**Product**
A radio-controlled tracked demolition machine with a milling wheel on its arm, for cutting grooves in concrete walls and floors.

**Who and why**
- Demolition contractors who run their own machines and pay for their own repairs.
- They work inside buildings, where nobody should stand near the cut.

**Use**
- Cuts 4.8 m from its turning centre.
- Works under a 2.5 m ceiling.
- Cuts grooves up to 100 mm deep; the depth is adjustable on site.
- Carries any tool up to 420 kg at full reach, on a level floor, all round, without tipping.
- Drives through a 1,350 mm opening.
- Weighs 3,360 kg at most with the milling head.
- Dust, slurry and falling rubble are normal.

**Must fit**
- Site supply: 400 V three-phase, 63 A five-pole IEC 60309 plug; drive power 22 kW.
- Customers' tool adapters: two 50 mm cross shafts, 400 mm apart, 222 mm clear between the side plates. A hole for a 30 mm lock pin lies 275 mm ahead of the rear shaft and 10 mm above it.
- Standard cutting picks with a 20 mm round shank.

**Safety and upkeep**
- Emergency stop to ISO 13849, category 3, PL d.
- One person lifts off any engine-bay cover: 25 kg at most.
- Worn picks, pins and bushes are changed without cutting or welding.

**Business**
- 120 machines a year.
- Cost to build: €110,000 at most, milling head included.
- We have plate, sheet, machining, welding and paint shops, and assembly with hydraulic test. Regular suppliers offer castings, forgings, gears, heat treatment, plastics, rubber, hydraulics and electrics.

## Design

**A long arm under a low ceiling**

The cut at 4.8 m and the 2.5 m ceiling pull against each other. A two-part arm that puts the tool's pivot 4 m ahead of the shoulder needs two parts of about 2 m. Drawn in until that pivot is 1.2 m ahead, its elbow stands 2.55 m over the floor. I take three parts, of 1,000, 2,000 and 1,070 mm. In the same place their highest pivot is at 1.75 m, and the valve guard on the arm's back at about 2.0 m. Stretched out, the tool's pivot reaches 4.45 m from the slew axis and the picks 5.48 m.

**Keeping it on its feet**

The opening allows a track width of 1,220 mm. With 420 kg at full reach I estimate the centre of mass 874 mm from the slew axis, far outside the tracks, which bear 610 aside and only 522 ahead. Ballast alone would take some 1,200 kg more, so it loses. Four swing-down outriggers put the pads' edges 943 mm ahead and 960 mm aside, and fold inside the track width. Flame-cut slabs at the tail, one of them under the deck, do the rest.

The loaded machine weighs about 38 kN. Over one corner a single foot can carry up to 31 kN. A 90 mm leg cylinder at 250 bar gives 159 kN × 0.141 m / 0.695 m = 32 kN, and its holding cartridges open only at 300 bar.

**What each joint needs and gets**

Hydraulic cylinders suit the arm: they hold with shut valves, and their stroke ends are the stops. The system runs at 180 bar, with shock valves at 250. Two bores, 120 and 90 mm, serve all eight cylinders, so glands, pistons and seals repeat; that helps the cost and the contractor's spares shelf. Unless noted, the figures in this list are at 180 bar; those of the three arms are stretched out, and their needs count weight alone.

- First arm: needs about 33 kNm for tool and arm. The 120 mm cylinder pulls 159 kN on a 233 mm lever: 37 kNm.
- Second arm: needs about 24 kNm, gets 204 kN × 0.191 m = 39 kNm.
- Third arm: needs about 9 kNm, gets 115 kN × 0.108 m = 12 kNm.
- Tilt: two rockers and a push link give the hitch 156° of swing. The torque is least at the ends, 8 kNm. Cutting can ask for 8.1 kN × 1.03 m = 8.3 kNm, and the head's 310 kg, taken at the wheel, adds 2.3. The shut valves hold up to 11 kNm at 250 bar. That is too close on an estimate, so the head's centre of mass has to be worked out before release.
- Slew: stretched out, the inertia is about 17 t·m². Reaching 26°/s in 2 s takes 3.9 kNm; motor and 70:17 gears give 5.5. At the 7.5 kNm peak the pinion loads the motor's bearings with 38 kN, and they are rated for 50.
- Tracks: slipping both at a friction of 0.7 takes about 2.1 kNm a sprocket; the drives give 3.0.

The second cylinder's rod is 56 mm. Taken as a plain rod over its full 1,411 mm it buckles at 500 kN, against 283 kN at 250 bar. The third's 45 mm rod is nearer its limit: 266 kN over 1,252 mm, against 159. The 8 mm barrel wall sees 25 × 120 / 16 = 188 MPa. Stretched out, the second arm bends most at that cylinder's pin: 42 kNm at 250 bar, with the load at the picks. Two 10 mm plates, 312 mm deep with the pin bores out, have about 195 cm³ at their lower edge, so 215 MPa in S355 even without the flanges. That covers the peak only; fatigue at the welds of arm and barrels still has to be worked out from the cutter's load cycles.

Arms, chassis and turret are laser-cut S355 plate, bent, welded and then bored in line. Cast arms would need large patterns for 120 machines a year, and the cost aim rules them out. The boxes close on their pin tubes or across their back, because the cutter sits to one side and twists them.

The pivot pins are hardened 42CrMo4, 60 and 50 mm, in pressed bronze bushes. On most of them a cap and one bolt wedge a slit sleeve on the pin's tapered end. The pin can't work in its fork, and it still comes out with a spanner.

**The cutter**

A fast motor with a gearbox would turn the wheel, but it adds gears and seals in the slurry. A 735 cm³ radial-piston motor gives 2.1 kNm at 180 bar directly, or 8.1 kN at picks that run on 520 mm. A floating splined bar joins it to a hub on two 32014 tapered bearings, so the motor's own bearings carry none of the cutting force. The wheel is a rolled shell with 35 welded holders; skewed picks cut wider than its side plates. A hole behind each pick takes a drift.

A curved skid limits the depth. It is re-bolted in 15° steps, and three steps let the wheel in by 110 mm. The arm rests the skid on the floor meanwhile.

The hitch has two hooks for the customers' shafts. Its cheeks measure 220 mm over both, against 222 in the adapter, and are bevelled so that they find their way in.

**Power, wires and hoses**

A 22 kW motor drives a 71 cm³ load-sensing pump with a power limiter: 100 l/min up to 110 bar, 60 l/min at 180. Either is about 18 kW of oil power. So the wheel turns at 110 rpm in light cutting, but at 82 at most at full torque (60,000 / 735).

Motor, pump, valves, slewing ring, swivel, tracks and travel drives are bought; at this volume none would repay its own tooling. Button and receiver each break both channels of a safety relay. It feeds two contactors in series and enables the valves.

Oil reaches the tracks and legs through a swivel on the slew axis. Hoses to the outer cylinders and the head run up the arm's left side through straps, and hang in bights at the pivots. Two clamps on the third arm lead the head's oil and water hoses away from the picks. Beyond its clamp near the third pivot, the head's drain is held only at the motor, so that one bight serves both swings.

**Covers, assembly, repair**

Hoods and tail cowl have skins of 2 mm mild steel and weigh about 20 kg each. In 3 mm the cowl would weigh 30 kg and take two people. The noses are 3 mm. Moulds for plastic hoods wouldn't pay at 120 sets. Only the deep lamp pockets are printed nylon.

Frames are welded, bored and painted first, then bushed. Running gear, legs, swivel and slewing ring follow; then the turret with its ballast, and the arm with its cylinders; then the cabinet, power unit and tank, the covers, and last the head. With the right hood off, both cabinet lids leave sideways over the pump.

**Against the brief**

- Reach 4.8 m: met by geometry, 5.48 m at the picks. Stretched out with the head on, about 1.6 kN of downward cutting force would tip the machine, so cutting there is to be tested. The wheel can pull 8.1 kN, so a relief valve, set by angle sensors on the arm, has to cap its oil pressure by reach: stretched out, to less than 180 × 1.6 / 8.1 = 36 bar. The test has to show that it still cuts.
- Ceiling 2.5 m: met with the second arm kept near level, about 2.0 m. The operator has to keep it so.
- Groove 100 mm: 110 mm by geometry, with the head leaned to the wall; to be tested.
- 420 kg at full reach: to be tested. Only 69 mm remain to the pads' front edge, and I estimate tipping at about 481 kg. A load sensor therefore slows arm and slew to a creep. ISO 10567 allows excavators 75% of the tipping load: 420 / 0.75 = 560 kg. That takes 69 × 140 / 61 = 158 mm, so the pads' edges have to stand about 1,030 mm out all round, with leg brackets farther apart, longer legs, and leg cylinders to match. On its tracks alone the machine doesn't stand at full reach, so load pins in the legs have to keep the arm in until all four feet bear, and the feet down while it is out. Oil pressure would deceive: it also stays shut in a leg that hangs at its stop.
- Opening 1,350 mm: met, 1,220 mm. With the legs folded, the tail would strike them after about 5° of slew, so switches bar the slew.
- Mass 3,360 kg: missed. I estimate 3,705 kg without oil and hoses. Taking it out of the ballast would cost the stability above. For the buyer: may it stay, or shall pads set wider still replace ballast, 345 kg plus the weight of oil, hoses and the pads' added steel?
- Supply and 22 kW: met, with a 400 V, 63 A five-pole IEC 60309 inlet, about 44 A drawn and a 22 kW motor.
- Tool adapters and picks: met. The hooks take 50 mm shafts 400 mm apart, 220 mm goes into 222, and the 30 mm lock pin sits 275 mm ahead and 10 mm up; the picks' shanks are 20 mm.
- Stop, category 3, PL d: laid out for it; to be validated.
- Covers under 25 kg: met by estimate, about 20 kg each for the hoods and the tail cowl.
- Wear parts without cutting or welding: met for picks, pins and bushes.
- Dust, slurry and rubble: not shown. All rods have wipers, three of the arm's cylinders have steel guards, and the wheel's hub has a cassette seal; seals and cooler are to be tested in slurry and dust, guards and covers under falling rubble.
- €110,000: not costed; a priced parts list has to settle it before release. Welded plate, two cylinder bores and bought drives serve it.

**It can still fall over**

The wider pads, the load pins, the angle sensors and the wheel's relief valve aren't in the model that follows yet. They hold up its release; the buyer's answer on weight comes first, as it moves the pads.

design.py (build123d, millimetres) builds the pieces and their assembly, and ends with product, the parts list, where each made piece names the folder of its shop programs. Part 1 of 6:

FILE: design.py
"""Radio-controlled demolition machine of the three-tonne class, with a milling wheel on its three-part arm."""

import math
from collections import namedtuple
from functools import cache

from build123d import *


# ---------------------------------------------------------------- sizes

# Arm. Side views have x forward and y up; a link's own x runs from its root pin to its tip pin.
SHOULDER = (465, 650)
FIRST_LENGTH, SECOND_LENGTH, THIRD_LENGTH = 1000, 2000, 1070
FIRST_ANGLE, SECOND_ANGLE, THIRD_ANGLE, TILT_ANGLE = 115, -43, -112, 15  # each from the link before
FIRST_RANGE, SECOND_RANGE, THIRD_RANGE, TILT_RANGE = (-92, 2), (-68, 15), (-3, 117), (-30, 126)
CYL1_FOOT = (110, 710)  # on the turret
CYL1_HEAD, CYL2_FOOT = (1050, 380), (450, 50)  # on the first arm
CYL2_HEAD, CYL3_FOOT = (900, -150), (1035, -160)  # on the second arm
CYL3_HEAD, CYL4_FOOT, ROCKER_PIN = (276, -118), (10, 200), (945, 0)  # on the third arm
ROCKER_LENGTH, CYL4_HEAD = 380, (240, 90)
LINK_LENGTH, LINK_PIN = 220, (259, -89)  # the pin is on the hitch
LINK_WIDTH, LINK_DEPTH = 100, 60

# Pin joints, as half widths
TONGUE, FORK_IN, FORK_OUT, LUG_OUT = 80, 85, 110, 86
MAIN_PIN, LINK_PIN_D, LOCK_PIN = 60, 50, 30
RUNNING, PRESS, CUT_PLAY, EDGE = 0.06, 0.09, 0.4, 1  # off a pin; on a bush; on a cut hole; lead-in chamfer
CLOSE_IN = 0.08  # by which a bush's bore shrinks to size when it is pressed in
BUSH_WALL, BUSH_LENGTH, BUSH_COLLAR = 5, 45, 4.5
PIN_HEAD, PIN_RIM, PIN_CROWN = 8, 7, 13  # heads and caps: height at the rim, rim past the pin, height in the middle
PIN_TAPER, TAPER_LENGTH, CAP_GAP = 12, 10, 2  # the cap drives a slit sleeve up the pin's taper, which locks the pin in its fork
NIPPLE, GREASEWAY, GREASE_HOLE, GREASE_GROOVE = 12, 11, 5, (6, 1.5)  # M12x1; the groove runs round the middle of each eye's bush
MAIN_TUBE, LINK_TUBE, LEG_RING, LARGE_BOSS, SMALL_BOSS = 105, 85, 80, 88, 72
LUG_IN, LUG_T, LUG_FOOT, RIB_H = 35, 15, (815, 1080), 120  # inner lugs carry the bosses right beside the eyes; ribs in the second arm back their foot
SIDE_T, FLANGE_T, FLANGE_R, CHEEK_T, DOUBLER_T = 10, 8, 20, 25, 8
THIRD_IN, THIRD_LOW = TONGUE - DOUBLER_T - SIDE_T, 46
ARM_VENT, FIRST_VENT_AT, THIRD_VENT_AT = 8, 800, 880  # in the underside of each box that is welded shut on a tube

# Cylinders
Bore = namedtuple("Bore", "name ends bore rod tube mouth pin eye flat width cap thread screwed rod_thread tail land cushion flange guard saddle saddle_screw shelf port port_set pipe valve")  # ends: whose eyes and rod seals it takes
Cushion = namedtuple("Cushion", "stroke taper gap")  # over this last stroke the piston covers the rod port; its land tapers over such a length, by so much a side
LARGE = Bore("Large", "Large", 120, 56, 136, 144, MAIN_PIN, 55, 46, 60, 18, 125, 30, 42, 9, 11, Cushion(18, 24, 0.25), 9, 74, 72, 56, (88, 104), 16, 14, 22, (52, 80, 32))
MEDIUM = Bore("Medium", "Small", 90, 45, 105, 112, LINK_PIN_D, 47, 40, 50, 14, 95, 24, 33, 8, 8, Cushion(12, 16, 0.2), 8, 60, 55, 39, (50, 86), 12, 12, 16, (52, 70, 25))
Ram = namedtuple("Ram", "size closed stroke head")  # head: whose eye its rod takes
CYL1, CYL2, CYL3, CYL4, LEG_CYL = Ram(LARGE, 838, 530, LARGE), Ram(LARGE, 840.6, 570, LARGE), Ram(MEDIUM, 742, 510, MEDIUM), Ram(MEDIUM, 721, 437, LARGE), Ram(MEDIUM, 528, 233, MEDIUM)
FINE_PITCH, CAP_SPIGOT, ROD_TIP, PISTON_NOSE, SLIDING = 2, 3, 2, 2, 0.08
GLAND_PILOT, THREAD_RELIEF, THREAD_DEPTH, MOUTH_TAPER = 20, 4, 1.1, 8
THREAD_PAST, RUN_OUT, SEAL_LEAD = 2, 3, 3  # the barrel's thread goes on past the gland's and runs out, with no groove to crack from; a cone then leads the seals in
PORT_SPIGOT, SPIGOT_SHORT = 2, 3  # wall of a holding valve's spigot, and the room for its seal weld under the bore's face
FEED_PIPE, FEED_BEND, FEED_TURN, FEED_CLAMP_AT, VALVE_WING = 20, 60, 470, 370, 66  # second cylinder: its feed pipes come round the edge of the first arm
FEED_LINES = ((24, 84), (52, 62))  # to the left of the cylinder's axis, and behind it
HOSE_PORT, HOSE_PORTS_AT = (20.955, 1.814, 14), (20, 48)  # G1/2 with its pitch and depth, for the first cylinder's 1/2 inch hoses; from the foot port
EYE_NIPPLE_ANGLE = 135  # from the tilt rod, toward its guard
SEAL_DEPTH, SEAL_SQUEEZE, PISTON_SEAL_W, ROD_SEAL_W, WIPER_W, O_CORD = 5, 0.7, 16, 9, 5, 3.5
WIPER_LIP, WIPER_MOUTH, O_GROOVE, BACKUP_W = 3, 5.5, 6.2, 1.4  # housings to ISO 6195 type A, and to ISO 3601-2 with one back-up ring
ROD_LAND, THIN_CORD, THIN_GROOVE, SPANNER_HOLE = 14, 2.5, 3.4, 7  # the land centres the piston, and its O-ring seals it on the rod
SADDLE_T, SADDLE_AT, CARRIER_T, SHELF_T, TONGUE_DOUBLER = 20, (120, 530), 12, 10, (46, 200, 6)  # doubler: half width, end, thickness
GUARD_T, GUARD_R, GUARD_GAP, GLIDE, GLIDE_HOLE = 4, 6, 7, (24, 6.5), 10
Guard = namedtuple("Guard", "half skirt start end corner boss", defaults=[0, 0])  # inner half width, reach past the axis, ends from its pin, what is cut off the skirts' far corners, and their room round the pin's bosses
LARGE_GUARD, MEDIUM_GUARD = Guard(92, 45, 65, 735), Guard(57, 30, 60, 630)
ROD_GUARD_2, ROD_GUARD_3, ROD_GUARD_4 = Guard(98, 45, 46, 755), Guard(98, 5, 35, 680), Guard(68, 34, 38, 570, 40, LARGE_BOSS + 10)
GUARD_TONGUE = (52, 140)

# Fittings on the arms
STRAP_AT, STRAP_W, STRAP_OUT, STRAP_SPAN = ((170, 8), (975, 5)), 40, 182, 140
VALVE_HOOP_AT, VALVE_GUARD_OUT, VALVE_GUARD_BACK, VALVE_GUARD_FAR = (1485, 1795), 146, 250, -70
TOOL_VALVE_AT, FIRST_STRAP, LUG_HOSE_HOLE = 1640, (508, 142), (1121, -98, 66)
FENDER_AT, FENDER_OUT, FENDER_SPAN, FENDER_GUSSET, FENDER_T = 595, 128, (45, 285), (80, 45, 230), 4  # gusset: depth at the root and at its end, and where it ends
CRANE_LUG_AT, CRANE_LUG_T, CRANE_HOLE, CRANE_HOLE_HIGH, CRANE_RIM, CRANE_STEP = 230, 20, 40, 55, 30, 9  # takes a 6.5 t shackle
CLAMP_BOSSES, CLAMP_BOSS = ((1730, 10), (1700, -30)), (20, 15)  # on the second arm's side, for the clamp of a second tool line
DRAIN_D, DRAIN_RUN, COUPLING_AT = 16, ((1635, -110, 205), (540, -195, 205)), 905  # the head's drain hangs beside the second arm, and parts at a quick coupling
DRAIN_CLAMP_AT, DRAIN_CLAMP, DRAIN_CLAMP_AXIS = (1750, 50), (30, 42, 36), 20  # under the valve guard, close to the third arm's pivot; block and bore height to DIN 3015-1, group 2
COUPLING_STEPS = ((24, 37), (19, 20), (30, 36), (19, 20), (24, 37))  # diameter and length of ferrules, necks and sleeve
TILT_HOSE_D, HEAD_HOSE_D, WATER_HOSE_D = 16, 28, 16
HEAD_CLAMP, HEAD_CLAMP_AXIS, HEAD_LINES = (30, 100, 48), 28, ((HEAD_HOSE_D, 4), (HEAD_HOSE_D, -30), (WATER_HOSE_D, 34))  # block, height of its bores, and each line's diameter and place across it
SIDE_CLAMP_AT, UNDER_CLAMP_AT, UNDER_CLAMP_SKEW = (400, 10), 840, 30  # on the third arm's right side, and on its underside, turned to the left

# Hitch and head, in the hitch's side view
SHAFT_D, SHAFTS = 50, ((15, -200), (415, -200))
HITCH_LOCK, HOOK_TRAVEL, HOOK_PLAY, LOCK_PLAY = (290, -190), 60, 0.5, 1.2  # the plays let any welded adapter go on any hitch
HOOK_RISE, HOOK_LOW, HOOK_BACK, HOOK_LEAD = 25, -272, -66, (8, 14)  # the shafts slide down into their seats; the lead-in lets them come 9 mm aside
HITCH_FLOOR = (108, 372, -160, 12)
ADAPTER_IN, ADAPTER_HALF, ADAPTER_ENDS, ADAPTER_BASE = 111, 150, (-15, 456), -305
NECK_FLANGE, NECK_FLANGE_T, NECK_TOP, NECK_LEAN = (0, 270, 115), 20, 128, 12
NECK_BOLTS = [(u, w) for u in (25, 135, 245) for w in (-92, 92)]
NECK_SECTION, NECK_WALL = (150, 130), 8
WHEEL_AT, HOUSING, HOUSING_CORNER, HOUSING_HALF = (228, -738), 125, 57, 70
HOUSING_BORE, HOUSING_SEAT, HOUSING_SEAT_DEPTH, HOUSING_BOLTS, HOUSING_THREAD = 140, 150, 12, 176, 29
OIL_PORT, OIL_PORT_AT, OIL_THREAD = 16, 13, 14  # M16x1.5 in the rear face: fills and drains the bearings' oil
SPOT_FACE, SPOT_DEPTH, SEAT_LEAD, PILOT_RING_AT = 204, 2.5, 2, 5.7  # the milled face under each flange; the seat's 30 degree lead-in; the O-ring on each pilot, from its flange
SEGMENT_IN, SEGMENT_OUT, SEGMENT_HOLES, SEGMENT_T, SEGMENT_SPAN = 150, 280, 220, 70, (-28, -158)
# The skid guards the wheel's underside as drawn. Each hole that it is bolted further back lets the wheel in deeper; three give the full 110.
# The arm sets the skid down on the floor while its two screws are out
SEGMENT_ANGLES, SEGMENT_BOLTED, WEB_SPAN, SPACER_SPAN = [-41 - 15 * k for k in range(8)], (-101, -146), (-94, -158), (-28, -48)
SHELL_R, SHELL_T, SHELL_W, WEB_T, WHEEL_CHEEK = 191, 10, 102, 20, (180, 460, 6)  # the picks' tips run on 520
PICKS, PICK_LEAN, CHEEK_NOTCH = 35, 35, (220, 8.5, 28)  # notch: radius of its centre, degrees ahead of the holder's foot, its own radius
PICK_ROWS = ((-32, 0), (20, 42), (-20, -42), (32, 0), (0, 0))  # foot off the middle, and skew; the skewed picks cut the groove wider than the cheeks
PICK_SHANK, PICK_COLLAR, PICK_REACH, HOLDER_D, HOLDER_LENGTH = 20, 32, 48, 36, 50
TAPER_BORE, TAPER_OUT, TAPER_W, TAPER_AT = 70, 110, 25, (30, 83)  # bearing 32014
CUP_SEAT = TAPER_OUT - 0.05
SUPPORT_END, HUB_SEAL, HUB_FACE, HUB_FLANGE, HUB_PILOT = 118, (85, 115, 10), 140, 170, 100
HUB_BOLTS, HUB_BOLT_COUNT = 135, 8
Spline = namedtuple("Spline", "d module teeth")  # DIN 5480, 30 degrees, centred on the flanks
WHEEL_SPLINE, SPLINE_ENDS = Spline(55, 2.5, 20), (-60, 90)
SPLINE_BACKLASH, SPLINE_FLOAT = 0.08, 0.2
BAR_RING, BAR_GROOVE, BAR_FLOAT = (5, 2, 7.2), (52, 2.15), 1  # retaining ring DIN 471 55 x 2: width, thickness, lugs; its groove; its way to the hub's nose

# Undercarriage
GAUGE, TRACK_W, WHEEL_BASE, AXLE_Z = 470, 280, 522, 195  # half gauge, half wheel base
TRACK_PITCH, TRACK_LINKS, SPROCKET_TEETH, TRACK_IN, TRACK_BACK = 72, 43, 14, 152, 177
SPROCKET_T, SPROCKET_TIP, SPROCKET_BOLTS, DRIVE_HUB, DRIVE_PILOT, DRIVE_BOLTS = 25, 172, 215, 190, 165, 192
ROLLER_R, ROLLERS_AT = 55, (-270, -90, 90, 270)
BEAM_HALF, BEAM_T, BEAM_TOP, BEAM_LOW, BEAM_ENDS = 70, 10, 300, 125, (-590, 340)
IDLER_BAY, IDLER_SLOT, BULKHEAD_AT, BULKHEAD_T, IDLER_BOLTS = -345, 50, -10, 20, ((-35, 175), (35, 175), (-35, 250), (35, 250))
SPINE_HALF, SPINE_LOW, SPINE_TOP, SPINE_T = 110, 160, 348, 12
CARBODY, CROSS_WEB_AT, CROSS_WEB_T = (320, 290), 250, 15
BELLY_T, BELLY_OPENING, BELLY_COVER_T = 20, (62, -460, 110), 8
BELLY_BOLTS = [(x, y) for x in (-85, 85) for y in (BELLY_OPENING[1], -170, BELLY_OPENING[2])]
LASHING_AT, LASHING_HOLE, LASHING_RIM = (165, 690), 40, 25  # four ears of the belly plate take the trailer's chains
LOWER_VALVE_AT, LOWER_VALVE_PITCH, LOWER_VALVE_HIGH, LOWER_VALVE_BOLTS = -290, 36, 75, [(x, y) for x in (-45, 45) for y in (-121, 121)]
HOSE_HOLE, HOSE_HOLE_AT = 70, (370, 255)
DRUM_D, DRUM_TOP, SEAT_T, SEAT_D = 490, 486, 25, (420, 560)

# Slew
RING_H, RING_STEP, RING_D, RING_RACE, RING_BOLTS_IN, RING_BOLTS_OUT, RING_BOLT_COUNT = 65, 10, 650, 540, 490, 600, 12
REGISTER, REGISTER_PLAY, REGISTER_IN, PILOT_PLAY = 3, 0.3, 530, 0.1  # seat and deck are milled so deep after welding, and centre the two rings; the plays use half of the backlash at most
RING_Z, SEAT_BORE = DRUM_TOP + SEAT_T - REGISTER, RING_RACE - 0.2 + REGISTER_PLAY
MODULE, PINION_TEETH, RING_TEETH, PINION_SHIFT, PINION_Z, PINION_W, BACKLASH = 6, 17, 70, 0.5, 511, 60, 0.3
PINION_AT, SLEW_PILOT, SLEW_BOLTS = (0, MODULE * (RING_TEETH - PINION_TEETH) / 2), 125, 160
SLEW_SPLINE = Spline(55, 2, 26)
KEY_HOLE, KEY_HOLE_ANGLE, TEETH_NIPPLE = 32, 130, (0, -210)  # slewing brings each inner screw under the hole in the deck, and each tooth under the nipple
SWIVEL_D, SWIVEL_TOP, SWIVEL_BOLTS, SWIVEL_FLATS, SWIVEL_FORK_T, SWIVEL_FORK_BOLTS = 110, 662, 145, 90, 10, ((-50, -175), (50, -175))
FORK_PAD_T, FORK_FLOAT, FORK_PLAY = 15, 5, 1.5  # the fork only turns the spindle: it floats so far up and down on the flats, and to each side
SWIVEL_HOLE, SWIVEL_RING = 126, 120  # the deck's hole, which a rubber collar shuts; the bore of the O-ring under the swivel's flange
DRAIN_HOLE, DRAIN_HOLES = 50, [(x, y) for x in (-165, 165) for y in (-110, 110)]  # in the drum's floor, beside the spine; a lance goes in there to wash it out

# Outriggers. A leg's own x runs from its root pin along its top edge.
LEG_Y, LEG_ROOT, LEG_CYL_FOOT, LEG_SLOPE, LEG_RANGE, LEG_DOWN = 830, (265, 215), (250, 370), -8, (-25, 75), -11  # at LEG_DOWN the pads meet the floor
BRACKET_HALF, BRACKET_T = 67, 12
LEG_IN, LEG_T, LEG_R, LEG_TOP, LEG_WEB, LEG_CYL_HEAD = 72, 8, 18, 213, (110, 848), (663, 130)
LEG_NOTCH, FOOT_AT, FOOT_ANGLE = (692, 70), (687, 40), 32
FOOT_ENDS, FOOT_HALF, FOOT_T, PAD_T, PAD_HEEL = (-25, 275), 115, 20, 16, 25  # the machine stands on the pads' heels
FOOT_BOLTS = [(u, w) for u in (60, 190) for w in (-98, 98)]
LEG_SWITCH, LEG_SWITCH_AT = (18, 13), (230, 298)  # thread and its length; in the bracket's back, where the leg comes over it as it folds
CENTRE_SWITCH, CENTRE_SWITCH_AT = (30, 45), (0, 595)  # in the chassis' top, under the head of the counterweight's middle screw

# Turret and covers; the covers are given by their inner faces
DECK_Z, DECK_T, DECK_NOTCH = 580, 25, (-500, -380)
CHEEK_TAIL, CHEEK_WINDOW = 300, ((-29, 652), (0, 652), 24)  # the cheeks run back over the slewing ring
DECK_TOP = DECK_Z + DECK_T
SHEET, HOOD_T, SHEET_R, SEAM = 3, 2, 4, 3  # hoods and tail cowl are of the thinner sheet and weigh 20 kg each, so that one person lifts them
SKIN_LOW, NOSE_Y, NOSE_TOP, POD_IN, POD_OUT, POD_END, FLARE = 575, -597, 922, 225, 509, 520, 4
BUMPER, SILL, SILL_TOP, LEDGE_TOP = 25, 14, 635, 660
ROOF_SLOPE, ROOF_FLAT, ROOF_KNEE, ROOF_CROWN = 48, 335, 150, 1800
CREASES = ((0, 1140), (-42, 1228), (-262, 1386))  # inward from the side, height
NOSE_ARC, NOSE_END = (-420, 825), (-300, 670)
LOUVRES, LOUVRE_X, SCREEN_BOLTS = ((690, 748), (765, 803), (820, 850)), (240, 494), ((280, 719), (454, 719))
GILLS, MESH_PITCH, MESH_HOLE, SCREEN_T = ((690, 735), (750, 790), (805, 840)), 11, 8, 1.5
SILL_BOLTS, NOSE_BOLT = (355, 950), 255  # along the side
NOSE_FOOT_BOLTS, HOOD_SCREW = ((290, -565), (450, -565)), (372, 35)
HOOD_REST_AT, HOOD_REST_T = (265, 495), 20
RUB_STRIP, RUB_STRIP_T, RUB_BEAD = (950, 1025), 4, 10
LAMP_AT, LAMP_OPENING, BEZEL, POCKET_BACK, POCKET_DEPTH, LAMP = (382, 208), (165, 205), 16, (128, 118), 105, (88, 45)
TAIL_Y, TAIL_HALF, TAIL_CORNER, COWL_R = 708, 400, 562, 10  # its corners clear the folded legs as far as the centre switch sees the turret
COWL_CREASES, COWL_TONGUE = ((620, 1084), (551, 1233), (352, 1375)), 430
COWL_BOLTS = (-360, -140, 140, 360)
STOP_AT, BEACON_AT, AERIAL_AT, WATER_AT, PANEL_HOLE = (330, 1110), (330, 1190), (360, 1265), (238, 1030), 22

WEIGHT_FRONT, WEIGHT_H, WEIGHT_BOLTS = 552, 200, ((-310, 595), (0, 595), (310, 595))
LOW_WEIGHT_FRONT, LOW_WEIGHT_HALF, LOW_WEIGHT_R, LOW_WEIGHT_T = 350, 590, 735, 160  # it clears the tracks by 30, and swings inside the raised legs
CORNER_WEIGHT_IN, CORNER_WEIGHT_BOLTS = 260, ((380, 655), (460, 595))
MOTOR_X, MOTOR_FACE, MOTOR_SHAFT_H, MOUNT_H = -332, 120, 180, 30  # IEC 180L, B35
MOTOR_FEET, MOTOR_FOOT_SET, MOTOR_FLANGE, MOTOR_BOLTS, MOTOR_PILOT, MOTOR_SHAFT = 279, 121, 350, 300, 250, (48, 110)
BELL_LENGTH, PUMP_PILOT, PUMP_BOLTS, PUMP_SHAFT = 180, 127, 181, (32, 56)  # SAE C
MOTOR_KEY, PUMP_KEY = 14, 10  # DIN 6885
TANK_X, TANK_Y, TANK_Z, TANK_T = (250, 532), (-60, 500), (625, 1130), 4
TANK_BOLT_X = (350, 490)
FILTER_AT, BREATHER_AT, LEVEL_AT, SUCTION_AT, SIGHT_AT = (345, 390), (330, 200), (430, 175), (268, 720), (420, 1020)
DRAIN_AT = (400, 648)
BAFFLE_CORNER, BAFFLE_END, BAFFLE_TOP = (392, 328), 30, 1070
TANK_OPENING, TANK_COVER_RIM, TANK_COVER_T, TANK_GASKET = (306, 476, -25, 105), 30, 6, (2, 1.6)  # gasket: free and fitted
HOSE_POST, HOSE_POST_W, POST_CLAMP, POST_LINES = (196, -505), 40, 30, ((8, 830), (14, 852), (14, 878))  # diameter and height of cable, water hose and drain
VALVE_AT, VALVE_SECTIONS, VALVE_PITCH = (360, -340), 7, 42
VALVE_BOLTS = [(x, y) for x in (-50, 50) for y in (-185, 185)]
COOLER_Y, COOLER_BOLTS = 655, [(x, y) for x in (-228, 228) for y in (-25, 25)]
CABINET_X, CABINET_Y, CABINET_TOP, CABINET_T, CABINET_LIP, CABINET_END_T = (-165, 205), (345, 515), 1180, 4, 24, 6
CABINET_BOLTS = [(x, y) for x in (-188, 228) for y in (375, 485)]
CABINET_MIDDLE, MULLION_HALF = (sum(CABINET_X) / 2, (DECK_TOP + CABINET_END_T + CABINET_TOP) / 2), 22  # two like lids, each small enough to leave over the pump with the arm in any pose
WALL_SCREWS, RAIL_SCREW, MULLION_SCREW = [(x, z) for x in (-151, 191) for z in (660, 850)], 14, 7  # of the lower lid; the last two from the floor and from the middle
LID_GAP, LID_GASKET = 2, (21, 29, 3)  # gasket: its edges from the walls, and its free height
Device = namedtuple("Device", "x z w h depth")  # on the cabinet's back wall
STARTER, MAIN_BREAKER, SAFETY_RELAY = Device(-100, 945, 60, 150, 130), Device(-15, 1045, 54, 90, 70), Device(58, 885, 45, 90, 115)
CONTACTORS = [Device(-15, z, 56, 110, 110) for z in (890, 735)]
CONTROLLER, RECEIVER, SUPPLY = Device(105, 1040, 130, 110, 50), Device(140, 730, 56, 110, 45), Device(65, 730, 60, 125, 115)
BREAKER, EARTH_BAR = Device(-103, 750, 54, 90, 70), Device(-95, 1112, 70, 24, 36)
BOARD_AT, BOARD, BOARD_CORNER, BOARD_HOLE, BOARD_HOLES, STANDOFF = (126, 890), (76, 80, 1.6), 3, 3.2, [(x, y) for x in (-33, 33) for y in (-35, 35)], 14
EARTH_STUD, LID_STUD, DECK_STUD = (-57, 935), (20, 820), (-225, 380)
POWER_GLANDS, SIGNAL_GLANDS = ((-100, 450), (-15, 465)), [(x, y) for y in (485, 450) for x in (55, 85, 115, 145, 175)] + [(55, 415), (85, 415), (-138, 400)]
BOOM_Y, BOOM_TUBE, BOOM_BEND, BOOM_Z, BOOM_END, BOOM_TONGUE = 755, (42.4, 4), 110, 1230, 1060, (80, 800)
BOOM_BOLTS = ((-50, BOOM_Y), (50, BOOM_Y))
ISOLATOR_DROP, INLET_DROP, CLEAT_DROP, INLET_PLATE_T, INLET_BOLTS, ISOLATOR_BOLTS = 105, 215, 340, 10, 45, 34  # under the boom's end
BACK_BOX, BACK_BOX_DROP, BACK_BOX_FLANGE, BACK_BOX_WALL, CLEAT_HIGH = (130, 230, 100), 165, 22, 6, 60
MAINS_HOLE = (-270, 1135, 40)

# ISO metric threads: pitch, clearance hole. Screws of M12 and more are grade 10.9, and clamp unpainted faces.
# Every screw in a tapped hole has threadlocker; in the tank's lid and the hub's flange that seals it too.
THREADS = {3: (0.5, 3.4), 4: (0.7, 4.5), 5: (0.8, 5.5), 6: (1, 6.6), 8: (1.25, 9), 10: (1.5, 11), 12: (1.75, 13.5), 16: (2, 17.5), 20: (2.5, 22)}
HEXAGONS = {8: (13, 5.3), 10: (16, 6.4), 12: (18, 7.5), 16: (24, 10), 20: (30, 12.5)}

# ---------------------------------------------------------------- outlines and features

CUT = Mode.SUBTRACT
STANDING, HANGING = (Align.CENTER, Align.CENTER, Align.MIN), (Align.CENTER, Align.CENTER, Align.MAX)


def sin(degrees):
    return math.sin(math.radians(degrees))


def cos(degrees):
    return math.cos(math.radians(degrees))


def tan(degrees):
    return math.tan(math.radians(degrees))


def polar(r, angle, centre=(0, 0)):
    return centre[0] + r * cos(angle), centre[1] + r * sin(angle)


def circle_of(d, count, start=0, centre=(0, 0)):
    return [polar(d / 2, start + 360 * k / count, centre) for k in range(count)]


def chained(runs):
    """The face inside straight runs (start, end) that tangent arcs join."""
    edges = []
    for (a, b), (c, _) in zip(runs, runs[1:] + runs[:1]):
        edges.append(Edge.make_line(a, b))
        if (c - b).length > 1e-6:
            edges.append(Edge.make_tangent_arc(b, b - a, c))
    face = Face(Wire(edges))
    return face if face.normal_at().Z > 0 else -face


def wrapped(*circles):
    """An outline drawn taut, anticlockwise, round circles (x, y, r). A negative r is a hollow curve; (x, y) is a corner."""
    circles, runs = [(*c, 0)[:3] for c in circles], []
    for (x0, y0, r0), (x1, y1, r1) in zip(circles, circles[1:] + circles[:1]):
        way = math.degrees(math.atan2(y1 - y0, x1 - x0) + math.asin((r0 - r1) / math.hypot(x1 - x0, y1 - y0)))
        runs.append((Vector(polar(r0, way - 90, (x0, y0))), Vector(polar(r1, way - 90, (x1, y1)))))
    return chained(runs)


def rounded(*corners):
    """A polygon through corners (x, y), or (x, y, r) where one is rounded."""
    points, radii = [Vector(c[:2]) for c in corners], [(*c, 0)[2] for c in corners]
    ways = [(b - a).normalized() for a, b in zip(points, points[1:] + points[:1])]
    backs = [r * tan(ways[k - 1].get_angle(ways[k]) / 2) for k, r in enumerate(radii)]
    return chained([(points[k - 1] + ways[k - 1] * backs[k - 1], points[k] - ways[k - 1] * backs[k]) for k in range(len(points))])


def oblong(x0, x1, y0, y1, r=0):
    return rounded((x0, y0, r), (x1, y0, r), (x1, y1, r), (x0, y1, r))


def mirrored(*half):
    """The corners of a symmetric outline, from those of its right half."""
    return [*half, *((-c[0], *c[1:]) for c in reversed(half))]


def folded(line, t, r):
    """The section of a sheet of thickness t that lies left of the line and is bent to the inner radius r."""
    points = [Vector(p) for p in line]
    ways = [(b - a).normalized() for a, b in zip(points, points[1:])]
    near, far = [], []
    for point, before, after in zip(points, ways[:1] + ways, ways + ways[-1:]):
        turn, other = before.cross(after).Z, point + Vector(0, 0, 1).cross(before + after) * t / (1 + before.dot(after))
        radii = (0, 0) if abs(turn) < 1e-9 else (r + t, r) if turn > 0 else (r, r + t)
        near.append((point.X, point.Y, radii[0]))
        far.append((other.X, other.Y, radii[1]))
    return rounded(*near, *far[::-1])


HOB_FILLET = ((0, 0.25), (0.025, 0.16), (0.08, 0.09), (0.18, 0.03), (0.33, 0))  # height and width, in modules


def toothed(module, teeth, root, tip, angle=20, thinner=0.0, foot=((0, 0),)):
    """An involute wheel with a tooth on +x; thinner is taken off each tooth at the pitch circle."""
    pitch = module * teeth / 2
    base = pitch * cos(angle)
    roll = lambda r: math.degrees(math.sqrt(max(r * r / base**2 - 1, 0)) - math.acos(min(base / r, 1)))
    half = lambda r: 90 / teeth - math.degrees(thinner / 2 / pitch) + roll(pitch) - roll(r)
    side = [(root + h * module, w * module) for h, w in foot]
    low = max(side[-1][0], base)
    side += [(low + (tip - low) * k / 4, 0) for k in range(low == side[-1][0], 5)]
    side = [(r, half(r) + math.degrees(w / r)) for r, w in side]
    flank = [(r, -a) for r, a in side] + side[::-1]
    return Face(Wire.make_polygon([polar(r, a + 360 * k / teeth) for k in range(teeth) for r, a in flank]))


def slab(outline, t, plane=Plane.XY, mode=Mode.ADD):
    """Feature: the outline, extruded by t from the plane."""
    extrude(plane * outline, amount=t, dir=plane.z_dir, mode=mode)


def band(section, half):
    """Feature: the section, extruded to both sides."""
    slab(section, 2 * half, Plane.XY.offset(-half))


def turned(*profile, mode=Mode.ADD):
    """Feature: a profile of (diameter, z), revolved about z."""
    revolve(Face(Wire.make_polygon([(d / 2, 0, z) for d, z in profile])), Axis.Z, mode=mode)


def ring(bore, outside, z0, z1, edge=EDGE):
    """The profile of a ring with all four edges chamfered."""
    e = 2 * edge
    return [(bore + e, z0), (outside - e, z0), (outside, z0 + edge), (outside, z1 - edge), (outside - e, z1), (bore + e, z1), (bore, z1 - edge), (bore, z0 + edge)]


def holes(spots, d, plane=Plane.XY, reach=400):
    """Feature: holes square to the plane, that reach so far to both sides of it."""
    with Locations(*[plane.location * Pos(*spot) for spot in spots]):
        Cylinder(d / 2, 2 * reach, mode=CUT)


def blind_threads(spots, d, depth, plane):
    """Feature: tapped holes below the plane, drilled three pitches deeper than the thread."""
    pitch = THREADS[d][0]
    core, floor = round(d - pitch, 1), depth + 3 * pitch
    hole = Solid.revolve(Face(Wire.make_polygon([(0, 0, 0), (d / 2, 0, 0), (d / 2, 0, -depth), (core / 2, 0, -depth), (core / 2, 0, -floor), (0, 0, -floor - core / 2 / tan(59))])), 360, Axis.Z)
    add([plane.location * Pos(*spot) * hole for spot in spots], mode=CUT)


def block(x0, x1, y0, y1, z0, z1, r=0, mode=Mode.ADD):
    """Feature: a box between those faces, its upright edges rounded."""
    slab(oblong(x0, x1, y0, y1, r), z1 - z0, Plane.XY.offset(z0), mode)


def stub(start, way, d, length, mode=Mode.ADD):
    """Feature: a round from start along way."""
    with Locations(Plane(start, z_dir=way).location):
        Cylinder(d / 2, length, align=STANDING, mode=mode)


def clear(d):
    return THREADS[d][1]


def frame(origin, x_dir, z_dir):
    return Location(Plane(origin, x_dir, z_dir))


def spot(place, *at):
    return (place * Pos(*at)).position


def heading(place, *way):
    return spot(place, *way) - place.position


# ---------------------------------------------------------------- frames of the links

SIDE = frame((0, 0, 0), (0, -1, 0), (-1, 0, 0))
FIRST = SIDE * Pos(*SHOULDER) * Rot(0, 0, FIRST_ANGLE)
SECOND = FIRST * Pos(FIRST_LENGTH, 0) * Rot(0, 0, SECOND_ANGLE)
THIRD = SECOND * Pos(SECOND_LENGTH, 0) * Rot(0, 0, THIRD_ANGLE)
HITCH = THIRD * Pos(THIRD_LENGTH, 0) * Rot(0, 0, TILT_ANGLE)
HEAD = HITCH * Pos(*WHEEL_AT)
ACROSS = Vector(-1, 0, 0)


def aimed(start, end):
    return frame(start, end - start, ACROSS)


def rocker_frame():
    """The rocker stands where the push link just reaches the hitch."""
    root, pin = spot(THIRD, *ROCKER_PIN), spot(HITCH, *LINK_PIN)
    span = (pin - root).length
    return aimed(root, pin) * Rot(0, 0, math.degrees(math.acos((ROCKER_LENGTH**2 + span**2 - LINK_LENGTH**2) / (2 * ROCKER_LENGTH * span))))


ROCKER = rocker_frame()
LINK = aimed(spot(ROCKER, ROCKER_LENGTH, 0), spot(HITCH, *LINK_PIN))
FRONT_VIEW = Plane.XZ  # x across, y up, z forward
SIDE_VIEW = Plane.YZ  # x rearward, y up, z to the machine's left
FLANK = Plane((POD_OUT, NOSE_Y, 0), (sin(FLARE), cos(FLARE), 0), (cos(FLARE), -sin(FLARE), 0))  # the left hood's side
SLOPE = Plane((0, NOSE_Y, NOSE_TOP), (1, 0, 0), (0, -sin(ROOF_SLOPE), cos(ROOF_SLOPE)))  # the hoods' lamp face

# ---------------------------------------------------------------- pins, bushes and bosses


def pin_bolt(d):
    return 16 if d >= LINK_PIN_D else 12


def greaseway(top, outlet):
    """Feature: a thread for the nipple at the top, and a way down to an outlet on +x."""
    turned((0, top), (NIPPLE, top), (NIPPLE, top - 10), (GREASEWAY, top - 10), (GREASEWAY, outlet - 4), (0, outlet - 4 - GREASEWAY / 2 / tan(59)), mode=CUT)
    stub((0, 0, outlet), (1, 0, 0), GREASE_HOLE, MAIN_PIN, CUT)


def pin_tip(d):
    return d - RUNNING - 2 * TAPER_LENGTH * tan(PIN_TAPER)


def headed_pin(d, length, greased=True):
    """The head bears on the fork at z = 0."""
    shank, head, top = d - RUNNING, d + 2 * PIN_RIM, PIN_CROWN
    with BuildPart() as pin:
        turned((0, -length), (pin_tip(d), -length), (shank, TAPER_LENGTH - length), (shank, -3), (shank - 1, -3), (shank - 1, 0), (head, 0), (head, PIN_HEAD - 2), (head - 4, PIN_HEAD), (d - 12, PIN_HEAD), (d - 16, top), (0, top))
        blind_threads([(0, 0)], pin_bolt(d), 28, Plane((0, 0, -length), z_dir=(0, 0, -1)))
        if greased:
            greaseway(top, -length / 2)  # it ends in the groove of the eye's bush, or between a pair of bushes
    return pin.part


def expansion_sleeve(d):
    """The fork's face is at z = 0."""
    with BuildPart() as cone:  # its slits are left out
        turned((pin_tip(d), CAP_GAP), (pin_tip(d), 0), (d - RUNNING - tan(PIN_TAPER) * 2, 1 - TAPER_LENGTH), (d, 1 - TAPER_LENGTH), (d, CAP_GAP))
    return cone.part


def make_main_pin():
    return headed_pin(MAIN_PIN, 2 * FORK_OUT)


def make_short_main_pin():
    return headed_pin(MAIN_PIN, 2 * LUG_OUT)


def make_tilt_pin():
    """It spans between the two rockers, so it is solid: no grease hole weakens its middle."""
    return headed_pin(MAIN_PIN, 2 * FORK_OUT, greased=False)


def make_long_link_pin():
    return headed_pin(LINK_PIN_D, 2 * FORK_OUT)


def make_short_link_pin():
    return headed_pin(LINK_PIN_D, 2 * LUG_OUT)


def make_lock_pin():
    return headed_pin(LOCK_PIN, 2 * (ADAPTER_IN + CHEEK_T) - 1.5, greased=False)  # short, so that its cap bears on the adapter


BRACKET_SET_SCREW, BRACKET_GROOVE, BRACKET_PIN_TOP = 38, 40, BRACKET_HALF - 11


def make_bracket_pin():
    """Two set screws stand in its grooves; its nipple lies sunk in the boss."""
    d = MEDIUM.pin - RUNNING
    grooves = [(size, z + step) for z in (-BRACKET_SET_SCREW, BRACKET_SET_SCREW) for size, step in ((d, -5.5), (BRACKET_GROOVE, -5.5), (BRACKET_GROOVE, 5.5), (d, 5.5))]
    with BuildPart() as pin:
        turned((0, -BRACKET_HALF), (d - 4, -BRACKET_HALF), (d, 4 - BRACKET_HALF), *grooves, (d, BRACKET_PIN_TOP - 2), (d - 2, BRACKET_PIN_TOP), (0, BRACKET_PIN_TOP))
        greaseway(BRACKET_PIN_TOP, 0)
    return pin.part


def pin_cap(d):
    """Its bolt is drawn up to 150 Nm (M16) or 80 Nm (M12)."""
    outside, hole = d + 2 * PIN_RIM, clear(pin_bolt(d))
    with BuildPart() as cap:
        turned((hole, 0), (outside, 0), (outside, PIN_HEAD - 2), (outside - 4, PIN_HEAD), (d - 2, PIN_HEAD), (d - 8, PIN_CROWN), (hole, PIN_CROWN))
    return cap.part


def make_main_cap():
    return pin_cap(MAIN_PIN)


def make_link_cap():
    return pin_cap(LINK_PIN_D)


def make_lock_cap():
    return pin_cap(LOCK_PIN)


def seat(d):
    """The bore for the bush of a pin."""
    return d + 2 * BUSH_WALL


def collar_bush(d):
    outside, collar, bore = seat(d) + PRESS, d + 25, d + CLOSE_IN
    with BuildPart() as bush:
        turned((d + 1, -BUSH_LENGTH), (outside - 2, -BUSH_LENGTH), (outside, 2 - BUSH_LENGTH), (outside, 0), (collar, 0), (collar, BUSH_COLLAR - 0.5), (collar - 1, BUSH_COLLAR), (d + 2, BUSH_COLLAR), (bore, BUSH_COLLAR - 1), (bore, 0.5 - BUSH_LENGTH))
    return bush.part


def make_main_bush():
    return collar_bush(MAIN_PIN)


def make_link_bush():
    return collar_bush(LINK_PIN_D)


def sleeve(bore, outside, z0, z1):
    with BuildPart() as tube:
        turned(*ring(bore, outside, z0, z1))
    return tube.part


def make_main_tube():
    return sleeve(seat(MAIN_PIN), MAIN_TUBE, -TONGUE, TONGUE)


def make_link_tube():
    return sleeve(seat(LINK_PIN_D), LINK_TUBE, -TONGUE, TONGUE)


def make_root_tube():
    return sleeve(seat(LINK_PIN_D), LINK_TUBE, -BRACKET_HALF, BRACKET_HALF)


def make_fork_ring():
    return sleeve(MAIN_PIN, MAIN_TUBE, FORK_IN, FORK_OUT)


def make_leg_ring():
    return sleeve(LINK_PIN_D, LEG_RING, LEG_IN, LUG_OUT)


def clevis_boss(size, out):
    """One side of the fork for a cylinder's eye."""
    return sleeve(size.pin, LARGE_BOSS if size is LARGE else SMALL_BOSS, size.width / 2 + 1, out)


def make_long_large_boss():
    return clevis_boss(LARGE, FORK_OUT)


def make_short_large_boss():
    return clevis_boss(LARGE, LUG_OUT)


def make_long_small_boss():
    return clevis_boss(MEDIUM, FORK_OUT)


def make_short_small_boss():
    return clevis_boss(MEDIUM, LUG_OUT)


def make_bracket_boss():
    with BuildPart() as boss:
        turned(*ring(MEDIUM.pin, SMALL_BOSS, MEDIUM.width / 2 + 1, BRACKET_HALF))
        stub((0, 0, BRACKET_SET_SCREW), (0, 1, 0), 10, SMALL_BOSS, CUT)
    return boss.part


# ---------------------------------------------------------------- cylinders: z runs from the foot pin, x along the pins, y to the guard

EYE_NIPPLE = Plane((*polar(LARGE.eye, EYE_NIPPLE_ANGLE), 0), (0, 0, 1), (*polar(1, EYE_NIPPLE_ANGLE), 0))


def front_land(size):
    """Long enough to keep the piston's seal off the rod port."""
    return size.cushion.stroke + size.port + 1


def piston_length(size):
    return size.land + PISTON_SEAL_W + front_land(size)


def gland_length(size):
    return size.screwed + GLAND_PILOT


def spigot_length(size):
    return ROD_TIP + size.tail + piston_length(size) + PISTON_NOSE


def closed_shoulder(size):
    """Where the rod's shoulder stands when its tip meets the cap."""
    return size.flat + size.cap + CAP_SPIGOT + spigot_length(size)


def barrel_end(ram):
    return closed_shoulder(ram.size) + ram.stroke + gland_length(ram.size)


def rod_length(ram):
    return ram.closed - ram.head.flat - closed_shoulder(ram.size)


def ports(ram):
    size = ram.size
    return size.flat + size.cap + size.port_set, barrel_end(ram) - gland_length(size) - PISTON_NOSE - size.cushion.stroke - size.port / 2


def port_holes(size):
    """The foot port takes the holding valve's spigot."""
    return size.port + 2 * PORT_SPIGOT, size.port


def mouth_length(size):
    return gland_length(size) - 6


def barrel(ram):
    """The wall is left thick where it holds the gland."""
    size, end = ram.size, barrel_end(ram)
    start, thick, threaded, core = size.flat + size.cap, end - mouth_length(size), end - size.screwed - THREAD_PAST, size.thread - 2 * THREAD_DEPTH
    with BuildPart() as tube:
        turned((size.bore, start), (size.tube, start), (size.tube, thick - MOUTH_TAPER), (size.mouth, thick), (size.mouth, end), (size.thread, end), (size.thread, threaded), (core, threaded),
               (core, threaded - RUN_OUT), (size.bore, threaded - RUN_OUT - SEAL_LEAD))
        for z, d in zip(ports(ram), port_holes(size)):
            stub((0, 0, z), (0, -1, 0), d, size.tube, CUT)
    return tube.part


def ring_groove(d, floor, z):
    """The corners of a groove for a thin O-ring, with z rising."""
    return [(d, z - THIN_GROOVE / 2), (floor, z - THIN_GROOVE / 2), (floor, z + THIN_GROOVE / 2), (d, z + THIN_GROOVE / 2)]


def rod_groove(size):
    """Floor and middle of the groove for the O-ring under the piston."""
    return size.rod_thread + 2 - 1.6 * THIN_CORD, -ROD_LAND / 2


def rod(ram):
    """The shoulder is at z = 0."""
    size, length, tip, d = ram.size, rod_length(ram), -spigot_length(ram.size), ram.size.rod - SLIDING
    thread, land, relief, (floor, z) = size.rod_thread, size.rod_thread + 1.95, -ROD_LAND - THREAD_RELIEF, rod_groove(size)
    with BuildPart() as bar:
        turned((0, tip), (thread - 3, tip), (thread, tip + 1.5), (thread, relief), (thread - 3, relief), (thread - 3, -ROD_LAND), (land, -ROD_LAND),
               *ring_groove(land, floor, z), (land, 0), (d - 2, 0), (d, 3), (d, length), (0, length))
    return bar.part


def end_cap(size):
    z, spigot = size.flat + size.cap, size.bore - 0.3
    with BuildPart() as cap:
        turned((0, size.flat), (size.tube - 8, size.flat), (size.tube, size.flat + 4), (size.tube, z - 4), (size.tube - 8, z), (spigot, z), (spigot, z + CAP_SPIGOT - 1), (spigot - 2, z + CAP_SPIGOT), (0, z + CAP_SPIGOT))
    return cap.part

def eye(size, greased=False):
    """The flat, on +x, is welded to the cap or the rod."""
    with BuildPart() as boss:
        turned(*ring(seat(size.pin), 2 * size.eye, -size.width / 2, size.width / 2))
        block(size.flat, size.eye + 1, -size.eye, size.eye, -size.width, size.width, mode=CUT)
        for d, depth in ((NIPPLE, 10), (GREASEWAY, size.eye)) if greased else ():
            stub(EYE_NIPPLE.origin, -EYE_NIPPLE.z_dir, d, depth, CUT)
    return boss.part


def eye_bush(size, greased=False):
    """One that is greased through the eye has a groove outside too, and a hole between the two."""
    bore, outside, half, (wide, deep) = size.pin + CLOSE_IN, seat(size.pin) + PRESS, size.width / 2, GREASE_GROOVE
    with BuildPart() as bush:
        turned(*ring(bore, outside, -half, half))
        Cylinder(bore / 2 + deep, wide, mode=CUT)
        if greased:
            turned(*[(d, z * wide / 2) for d, z in ((outside - 2, -1), (outside, -1), (outside, 1), (outside - 2, 1))], mode=CUT)
            stub((0, 0, 0), (1, 0, 0), GREASE_HOLE, outside, CUT)
    return bush.part


def piston_groove(size):
    top = -PISTON_NOSE - front_land(size)
    return top - PISTON_SEAL_W, top


def piston_thread(size):
    return -ROD_LAND - THREAD_RELIEF, ROD_TIP - spigot_length(size)


def piston(size):
    """Screwed on the rod with threadlocker. Its nose bears on the rod's shoulder at z = 0; its tail leaves the foot port open.
    Before the nose meets the gland, the tapered front land slides over the rod port, and the oil that it throttles brakes the arm."""
    d, hole, low, (g0, g1), floor = size.bore - SLIDING, size.rod_thread + 2, -PISTON_NOSE - piston_length(size), piston_groove(size), size.bore - 2 * SEAL_DEPTH
    (start, end), boss, (_, taper, gap) = piston_thread(size), size.bore - 18, size.cushion
    with BuildPart() as disc:
        turned((size.rod_thread, end), (boss, end), (boss, low), (d - 2, low), (d, low + 1), (d, g0), (floor, g0), (floor, g1), (d, g1), (d, -PISTON_NOSE - taper), (size.bore - 2 * gap, -PISTON_NOSE), (boss, -PISTON_NOSE),
               (boss, 0), (hole + 2, 0), (hole, -2), (hole, start), (size.rod_thread, start))
        holes(circle_of((boss + size.rod_thread) / 2, 2), SPANNER_HOLE, Plane.XY.offset(end), 8)
    return disc.part


def gland_grooves(size):
    """Where the O-ring's, the rod seal's and the wiper's grooves begin."""
    return 5 - gland_length(size), -2 * ROD_SEAL_W, size.flange - WIPER_W - WIPER_LIP


def gland(size):
    """The flange bears on the barrel's end at z = 0."""
    (o, seal, wiper), low, pilot, neck = gland_grooves(size), -gland_length(size), size.bore - SLIDING, size.thread - 3
    o_floor, seal_d, wiper_d, mouth = size.bore - 1.6 * O_CORD, size.rod + 2 * SEAL_DEPTH, size.rod + 8, size.rod + WIPER_MOUTH
    with BuildPart() as nut:
        turned((size.rod + 2, low), (pilot - 2, low), (pilot, low + 2), (pilot, o), (o_floor, o), (o_floor, o + O_GROOVE), (pilot, o + O_GROOVE), (pilot, -size.screwed), (neck, -size.screwed),
               (size.thread, 1.5 - size.screwed), (size.thread, -THREAD_RELIEF), (neck, -THREAD_RELIEF), (neck, 0), (size.tube, 0), (size.tube, size.flange - 1), (size.tube - 2, size.flange),
               (mouth, size.flange), (mouth, wiper + WIPER_W), (wiper_d, wiper + WIPER_W), (wiper_d, wiper), (size.rod, wiper),
               (size.rod, seal + ROD_SEAL_W), (seal_d, seal + ROD_SEAL_W), (seal_d, seal), (size.rod, seal), (size.rod, low + 1))
        with Locations(*[(x, y, size.flange) for x, y in circle_of(size.tube - 30, 2)]):
            Cylinder(SPANNER_HOLE / 2, 6, align=HANGING, mode=CUT)
    return nut.part


def plain_ring(bore, outside, z0, z1):
    with BuildPart() as seal:
        turned((bore, z0), (outside, z0), (outside, z1), (bore, z1))
    return seal.part


def piston_seal(size):
    return plain_ring(size.bore - 2 * SEAL_DEPTH, size.bore + 2 * SEAL_SQUEEZE, *piston_groove(size))


def rod_seal(size):
    z = gland_grooves(size)[1]
    return plain_ring(size.rod - 2 * SEAL_SQUEEZE, size.rod + 2 * SEAL_DEPTH, z, z + ROD_SEAL_W)


def wiper(size):
    """Its heel lies in the groove, and its lip looks out through the gland's mouth."""
    z, grip = gland_grooves(size)[2], size.rod - 2 * SEAL_SQUEEZE
    with BuildPart() as seal:
        turned((grip, z), (size.rod + 8, z), (size.rod + 8, z + WIPER_W), (size.rod + 5, z + WIPER_W), (size.rod + 1, size.flange), (grip, size.flange))
    return seal.part


def backup_ring(size):
    """Lies on the O-ring's dry side; it is sprung open at its cut to go over the gland."""
    z = gland_grooves(size)[0] + O_GROOVE
    with BuildPart() as backup:
        add(plain_ring(size.bore - 1.6 * O_CORD, size.bore, z - BACKUP_W, z))
        block(0, size.bore, -0.3, 0.3, z - BACKUP_W, z, mode=CUT)
    return backup.part


def o_ring(floor, cord):
    with BuildPart() as seal:
        Torus((floor + cord) / 2, cord / 2)
    return seal.part


def gland_ring(size):
    return o_ring(size.bore - 1.6 * O_CORD, O_CORD)


def rod_ring(size):
    return o_ring(rod_groove(size)[0], THIN_CORD)


def nut(d, flats, height, collar=0):
    """collar: the height of a nylon insert's housing."""
    corners = flats / cos(30)
    with BuildPart() as hexagon:
        turned((d, 0), (flats, 0), (corners, flats / 16), (corners, height - flats / 16), (flats, height), (d, height))
        slab(rounded(*circle_of(corners, 6)), height, mode=Mode.INTERSECT)
        if collar:
            turned((d, height), (0.94 * flats, height), (0.8 * flats, height + collar), (d, height + collar))
    return hexagon.part


def saddle(size):
    with BuildPart() as plate:
        slab(oblong(-size.saddle, size.saddle, size.tube / 4, size.guard) & rounded(*mirrored((size.saddle, 0), (size.saddle, size.guard, GUARD_R + 1))), SADDLE_T, Plane.XY.offset(-SADDLE_T / 2))
        holes([(0, 0)], size.tube + 0.1)
        blind_threads([(-size.saddle_screw, 0), (size.saddle_screw, 0)], 8, 14, Plane((0, size.guard, 0), (1, 0, 0), (0, 1, 0)))
    return plate.part


def rod_guard_height(size):
    return size.guard + GUARD_T + GUARD_GAP


def carrier(size):
    """Stands on the rod next to the eye, and carries the shelf."""
    top, half = rod_guard_height(size) - SHELF_T, size.shelf[0] - 20
    with BuildPart() as plate:
        slab(wrapped((0, 0, size.rod / 2 + 14), (half - 4, top - 4, 4), (4 - half, top - 4, 4)), CARRIER_T, Plane.XY.offset(-CARRIER_T / 2))
        holes([(0, 0)], size.rod + 0.2)
    return plate.part


def shelf(size):
    """The outer guard is screwed on it in two rows; y runs from the rod's pin."""
    half, end = size.shelf
    with BuildPart() as plate:
        slab(oblong(-half, half, size.flat - 4, end, 6), SHELF_T)
        holes(shelf_screws(size), 8)
    return plate.part


def guard(shape, height, screws, glides=(), tongue=None):
    """A channel along z from its own pin; screws and glides are (x, z)."""
    with BuildPart() as channel:
        slab(folded([(-shape.half, -shape.skirt), (-shape.half, height), (shape.half, height), (shape.half, -shape.skirt)], GUARD_T, GUARD_R), shape.end - shape.start, Plane.XY.offset(shape.start))
        for spots, d in ((screws, clear(8)), (glides, GLIDE_HOLE))[:1 + bool(glides)]:
            holes([(x, -z) for x, z in spots], d, Plane((0, height, 0), (1, 0, 0), (0, 1, 0)), 2 * GUARD_T)
        if shape.corner:
            slab(rounded((-shape.skirt, shape.end - shape.corner), (shape.corner - shape.skirt, shape.end), (-shape.skirt, shape.end)), 4 * shape.half, Plane.YZ.offset(-2 * shape.half), CUT)
        if shape.boss:
            holes([(0, 0)], shape.boss, Plane.YZ)
        for side in (-1, 1) if tongue else ():
            block(side * tongue[0], side * 2 * shape.half, -2 * height, 2 * height, 0, tongue[1], mode=CUT)
    return channel.part


def saddle_screws(size):
    return [(x, z) for z in SADDLE_AT for x in (-size.saddle_screw, size.saddle_screw)]


def shelf_screws(size):
    half, end = size.shelf
    return [(x, z) for z in (size.flat + 10, end - 12) for x in (14 - half, half - 14)]


def glides(size, shape):
    """At the outer guard's free end, between the inner guard's screws."""
    return [(side * (size.saddle_screw - 22), shape.end - 20) for side in (-1, 1)]


def outer_guard(size, shape, tongue=None):
    return guard(shape, rod_guard_height(size), shelf_screws(size), glides(size, shape), tongue)


def make_first_barrel():
    return barrel(CYL1)


def make_first_rod():
    return rod(CYL1)


def make_second_barrel():
    return barrel(CYL2)


def make_second_rod():
    return rod(CYL2)


def make_third_barrel():
    return barrel(CYL3)


def make_third_rod():
    return rod(CYL3)


def make_tilt_barrel():
    return barrel(CYL4)


def make_tilt_rod():
    return rod(CYL4)


def make_leg_barrel():
    return barrel(LEG_CYL)


def make_leg_rod():
    return rod(LEG_CYL)


def make_large_end_cap():
    return end_cap(LARGE)


def make_large_eye():
    return eye(LARGE)


def make_large_eye_bush():
    return eye_bush(LARGE)


def make_large_piston():
    return piston(LARGE)


def make_large_gland():
    return gland(LARGE)


def make_large_saddle():
    return saddle(LARGE)


def make_large_carrier():
    return carrier(LARGE)


def make_large_shelf():
    return shelf(LARGE)


def make_large_barrel_guard():
    return guard(LARGE_GUARD, LARGE.guard, saddle_screws(LARGE))


def make_small_eye():
    return eye(MEDIUM)


def make_small_eye_bush():
    return eye_bush(MEDIUM)


def make_tilt_eye():
    return eye(LARGE, greased=True)


def make_tilt_eye_bush():
    return eye_bush(LARGE, greased=True)


def make_medium_end_cap():
    return end_cap(MEDIUM)


def make_medium_piston():
    return piston(MEDIUM)


def make_medium_gland():
    return gland(MEDIUM)


def make_medium_saddle():
    return saddle(MEDIUM)


def make_medium_carrier():
    return carrier(MEDIUM)


def make_medium_shelf():
    return shelf(MEDIUM)


def make_medium_barrel_guard():
    return guard(MEDIUM_GUARD, MEDIUM.guard, saddle_screws(MEDIUM))


def make_second_rod_guard():
    return outer_guard(LARGE, ROD_GUARD_2)


def make_third_rod_guard():
    return outer_guard(MEDIUM, ROD_GUARD_3, GUARD_TONGUE)


def make_tilt_rod_guard():
    return outer_guard(MEDIUM, ROD_GUARD_4)


def make_tongue_doubler():
    """Stiffens the third rod guard where its flanges are cut away; y runs from the rod's pin."""
    half, end, t = TONGUE_DOUBLER
    with BuildPart() as plate:
        slab(rounded(*mirrored((half, ROD_GUARD_3.start, 5), (half, end, 20))), t)
        holes(shelf_screws(MEDIUM), clear(8))
    return plate.part


def make_guard_glide():
    """Pushed into the outer guard from inside; shut in between the two guards, it can't fall out."""
    (d, high), peg = GLIDE, GLIDE_HOLE + 0.08
    with BuildPart() as glide:
        turned((0, -GUARD_T), (peg - 1, -GUARD_T), (peg, 0.5 - GUARD_T), (peg, 0), (d, 0), (d, high - 2), (d - 4, high), (0, high))
    return glide.part


def saddle_block(size, x0, x1, h, z0, z1):
    """Features: a block whose underside is hollowed to lie on the barrel all over; y points away from the barrel, from its face."""
    block(x0, x1, -size.tube / 4, h, z0, z1, 3)
    holes([(0, -size.tube / 2)], size.tube + 0.06)


def valve_start(size):
    """The block stands clear of the end cap's seam."""
    return 2 - size.port_set


def valve_end(size):
    return size.valve[1] - size.port


def sensor_port(size):
    """On the foot side of the cartridge."""
    return Plane((-size.valve[0] / 2, size.valve[2] / 2, 14), (0, 0, 1), (-1, 0, 0))


HOSE_FACE = Plane((LARGE.valve[0] / 2, LARGE.valve[2] / 2, 0), (0, 0, 1), (1, 0, 0))


def holding_valve(size, wing=0):
    """Welded all round on the foot port. Its spigot is seal-welded from inside the barrel, so that no oil gets under the block."""
    (w, length, h), wall = size.valve, (size.tube - size.bore) / 2
    with BuildPart() as valve:
        saddle_block(size, -w / 2, wing or w / 2, h, valve_start(size), valve_end(size))
        stub((0, SPIGOT_SHORT - wall, 0), (0, 1, 0), port_holes(size)[0] - 0.2, wall)
        stub((0, -wall, 0), (0, 1, 0), size.port, wall + h - 8, CUT)
        stub((-w / 2, h / 2, length / 2), (-1, 0, 0), 20, 8)  # cartridge
        if size is LARGE and not wing:
            holes([(0, 0)], 12, sensor_port(size), 10)
            holes([(at, 0) for at in HOSE_PORTS_AT], HOSE_PORT[0], HOSE_FACE, HOSE_PORT[2])
    return valve.part


def make_load_sensor():
    with BuildPart() as sensor:
        turned((0, -8), (12, -8), (12, 0), (18, 0), (18, 30), (12, 32), (12, 40), (0, 40))
        slab(rounded(*circle_of(19 / cos(30), 6)), 8)
    return sensor.part


def port_elbow(size):
    half, h = size.port, size.valve[2] - 2
    with BuildPart() as elbow:
        saddle_block(size, -half, half, h, -half, half)
        stub((0, -half, 0), (0, 1, 0), size.port, half + h - 6, CUT)
    return elbow.part


def pipe_clamp(size, feeds=()):
    half, h = size.pipe / 2 + 12, size.valve[2]
    with BuildPart() as clamp:
        saddle_block(size, -half, VALVE_WING if feeds else half, h, -15, 15)
        holes([(0, h / 2)], size.pipe)
        for across, behind in feeds:
            holes([(across, behind - size.tube / 2)], FEED_PIPE)
    return clamp.part


# ---------------------------------------------------------------- turret cheeks and the three arms


def make_turret_cheek():
    with BuildPart() as cheek:
        slab(wrapped((-CHEEK_TAIL, DECK_TOP), (-DECK_NOTCH[1] + 8, DECK_TOP), (*SHOULDER, 70), (*CYL1_FOOT, 70), (-CHEEK_TAIL, DECK_TOP + 30)), CHEEK_T)
        slab(wrapped(*[(*end, CHEEK_WINDOW[2]) for end in CHEEK_WINDOW[:2]]), CHEEK_T, mode=CUT)  # for the swivel's hoses; its edges are ground round by hand
        holes([SHOULDER], MAIN_TUBE + CUT_PLAY)
        holes([CYL1_FOOT], LARGE_BOSS + CUT_PLAY)
    return cheek.part


def make_first_arm_side():
    with BuildPart() as side:
        slab(wrapped((0, 0, 70), (480, -508, -500), (FIRST_LENGTH, 0, 70), (*CYL1_HEAD, 60), (790, 470, -200), (500, 60, 190)), SIDE_T)
        holes([(0, 0), (FIRST_LENGTH, 0)], MAIN_TUBE + CUT_PLAY)
        holes([CYL2_FOOT, CYL1_HEAD], LARGE_BOSS + CUT_PLAY)
    return side.part


def flange(line, half, vent_at=None):
    """A bent strip between two side plates; its vent is in its last run."""
    with BuildPart() as strip:
        band(folded(line, FLANGE_T, FLANGE_R), half)
        if vent_at:
            start, end = line[-2:]
            holes([(0, 0)], ARM_VENT, Plane(between(start, end, vent_at), z_dir=(start[1] - end[1], end[0] - start[0], 0)), 2 * FLANGE_T)
    return strip.part


def lap(corner, centre, tube, way):
    """The end of a flange that runs from the corner and lies on a tube, anticlockwise if way is 1. A fillet weld across that end joins them."""
    r, reach = tube / 2 + FLANGE_T, Vector(corner) - Vector(centre)
    return polar(r, math.degrees(math.atan2(reach.Y, reach.X) + way * math.acos(r / reach.length)), centre)


def tube_to_tube(start, corners, end):
    return [lap(corners[0], start, MAIN_TUBE, -1), *corners, lap(corners[-1], end, MAIN_TUBE, 1)]


FIRST_FRONT, FIRST_BACK = ((372, -12), (382, 140), (560, 165)), ((1080, 290), (800, 258), (460, 226))


def make_first_arm_front():
    return flange(tube_to_tube((0, 0), FIRST_FRONT, (FIRST_LENGTH, 0)), TONGUE - SIDE_T, FIRST_VENT_AT)


def between(start, end, u):
    """The point at u on a straight line."""
    return u, start[1] + (end[1] - start[1]) * (u - start[0]) / (end[0] - start[0])


def make_first_arm_lug():
    """Stands in the flange's corner, and cradles a boss of the second cylinder's foot."""
    low, corner, high = FIRST_FRONT
    with BuildPart() as lug:
        slab(rounded(CYL2_FOOT, between(corner, high, 520), (*corner, FLANGE_R + 5), between(low, corner, 374)), LUG_T)
        holes([CYL2_FOOT], LARGE_BOSS + CUT_PLAY)
    return lug.part
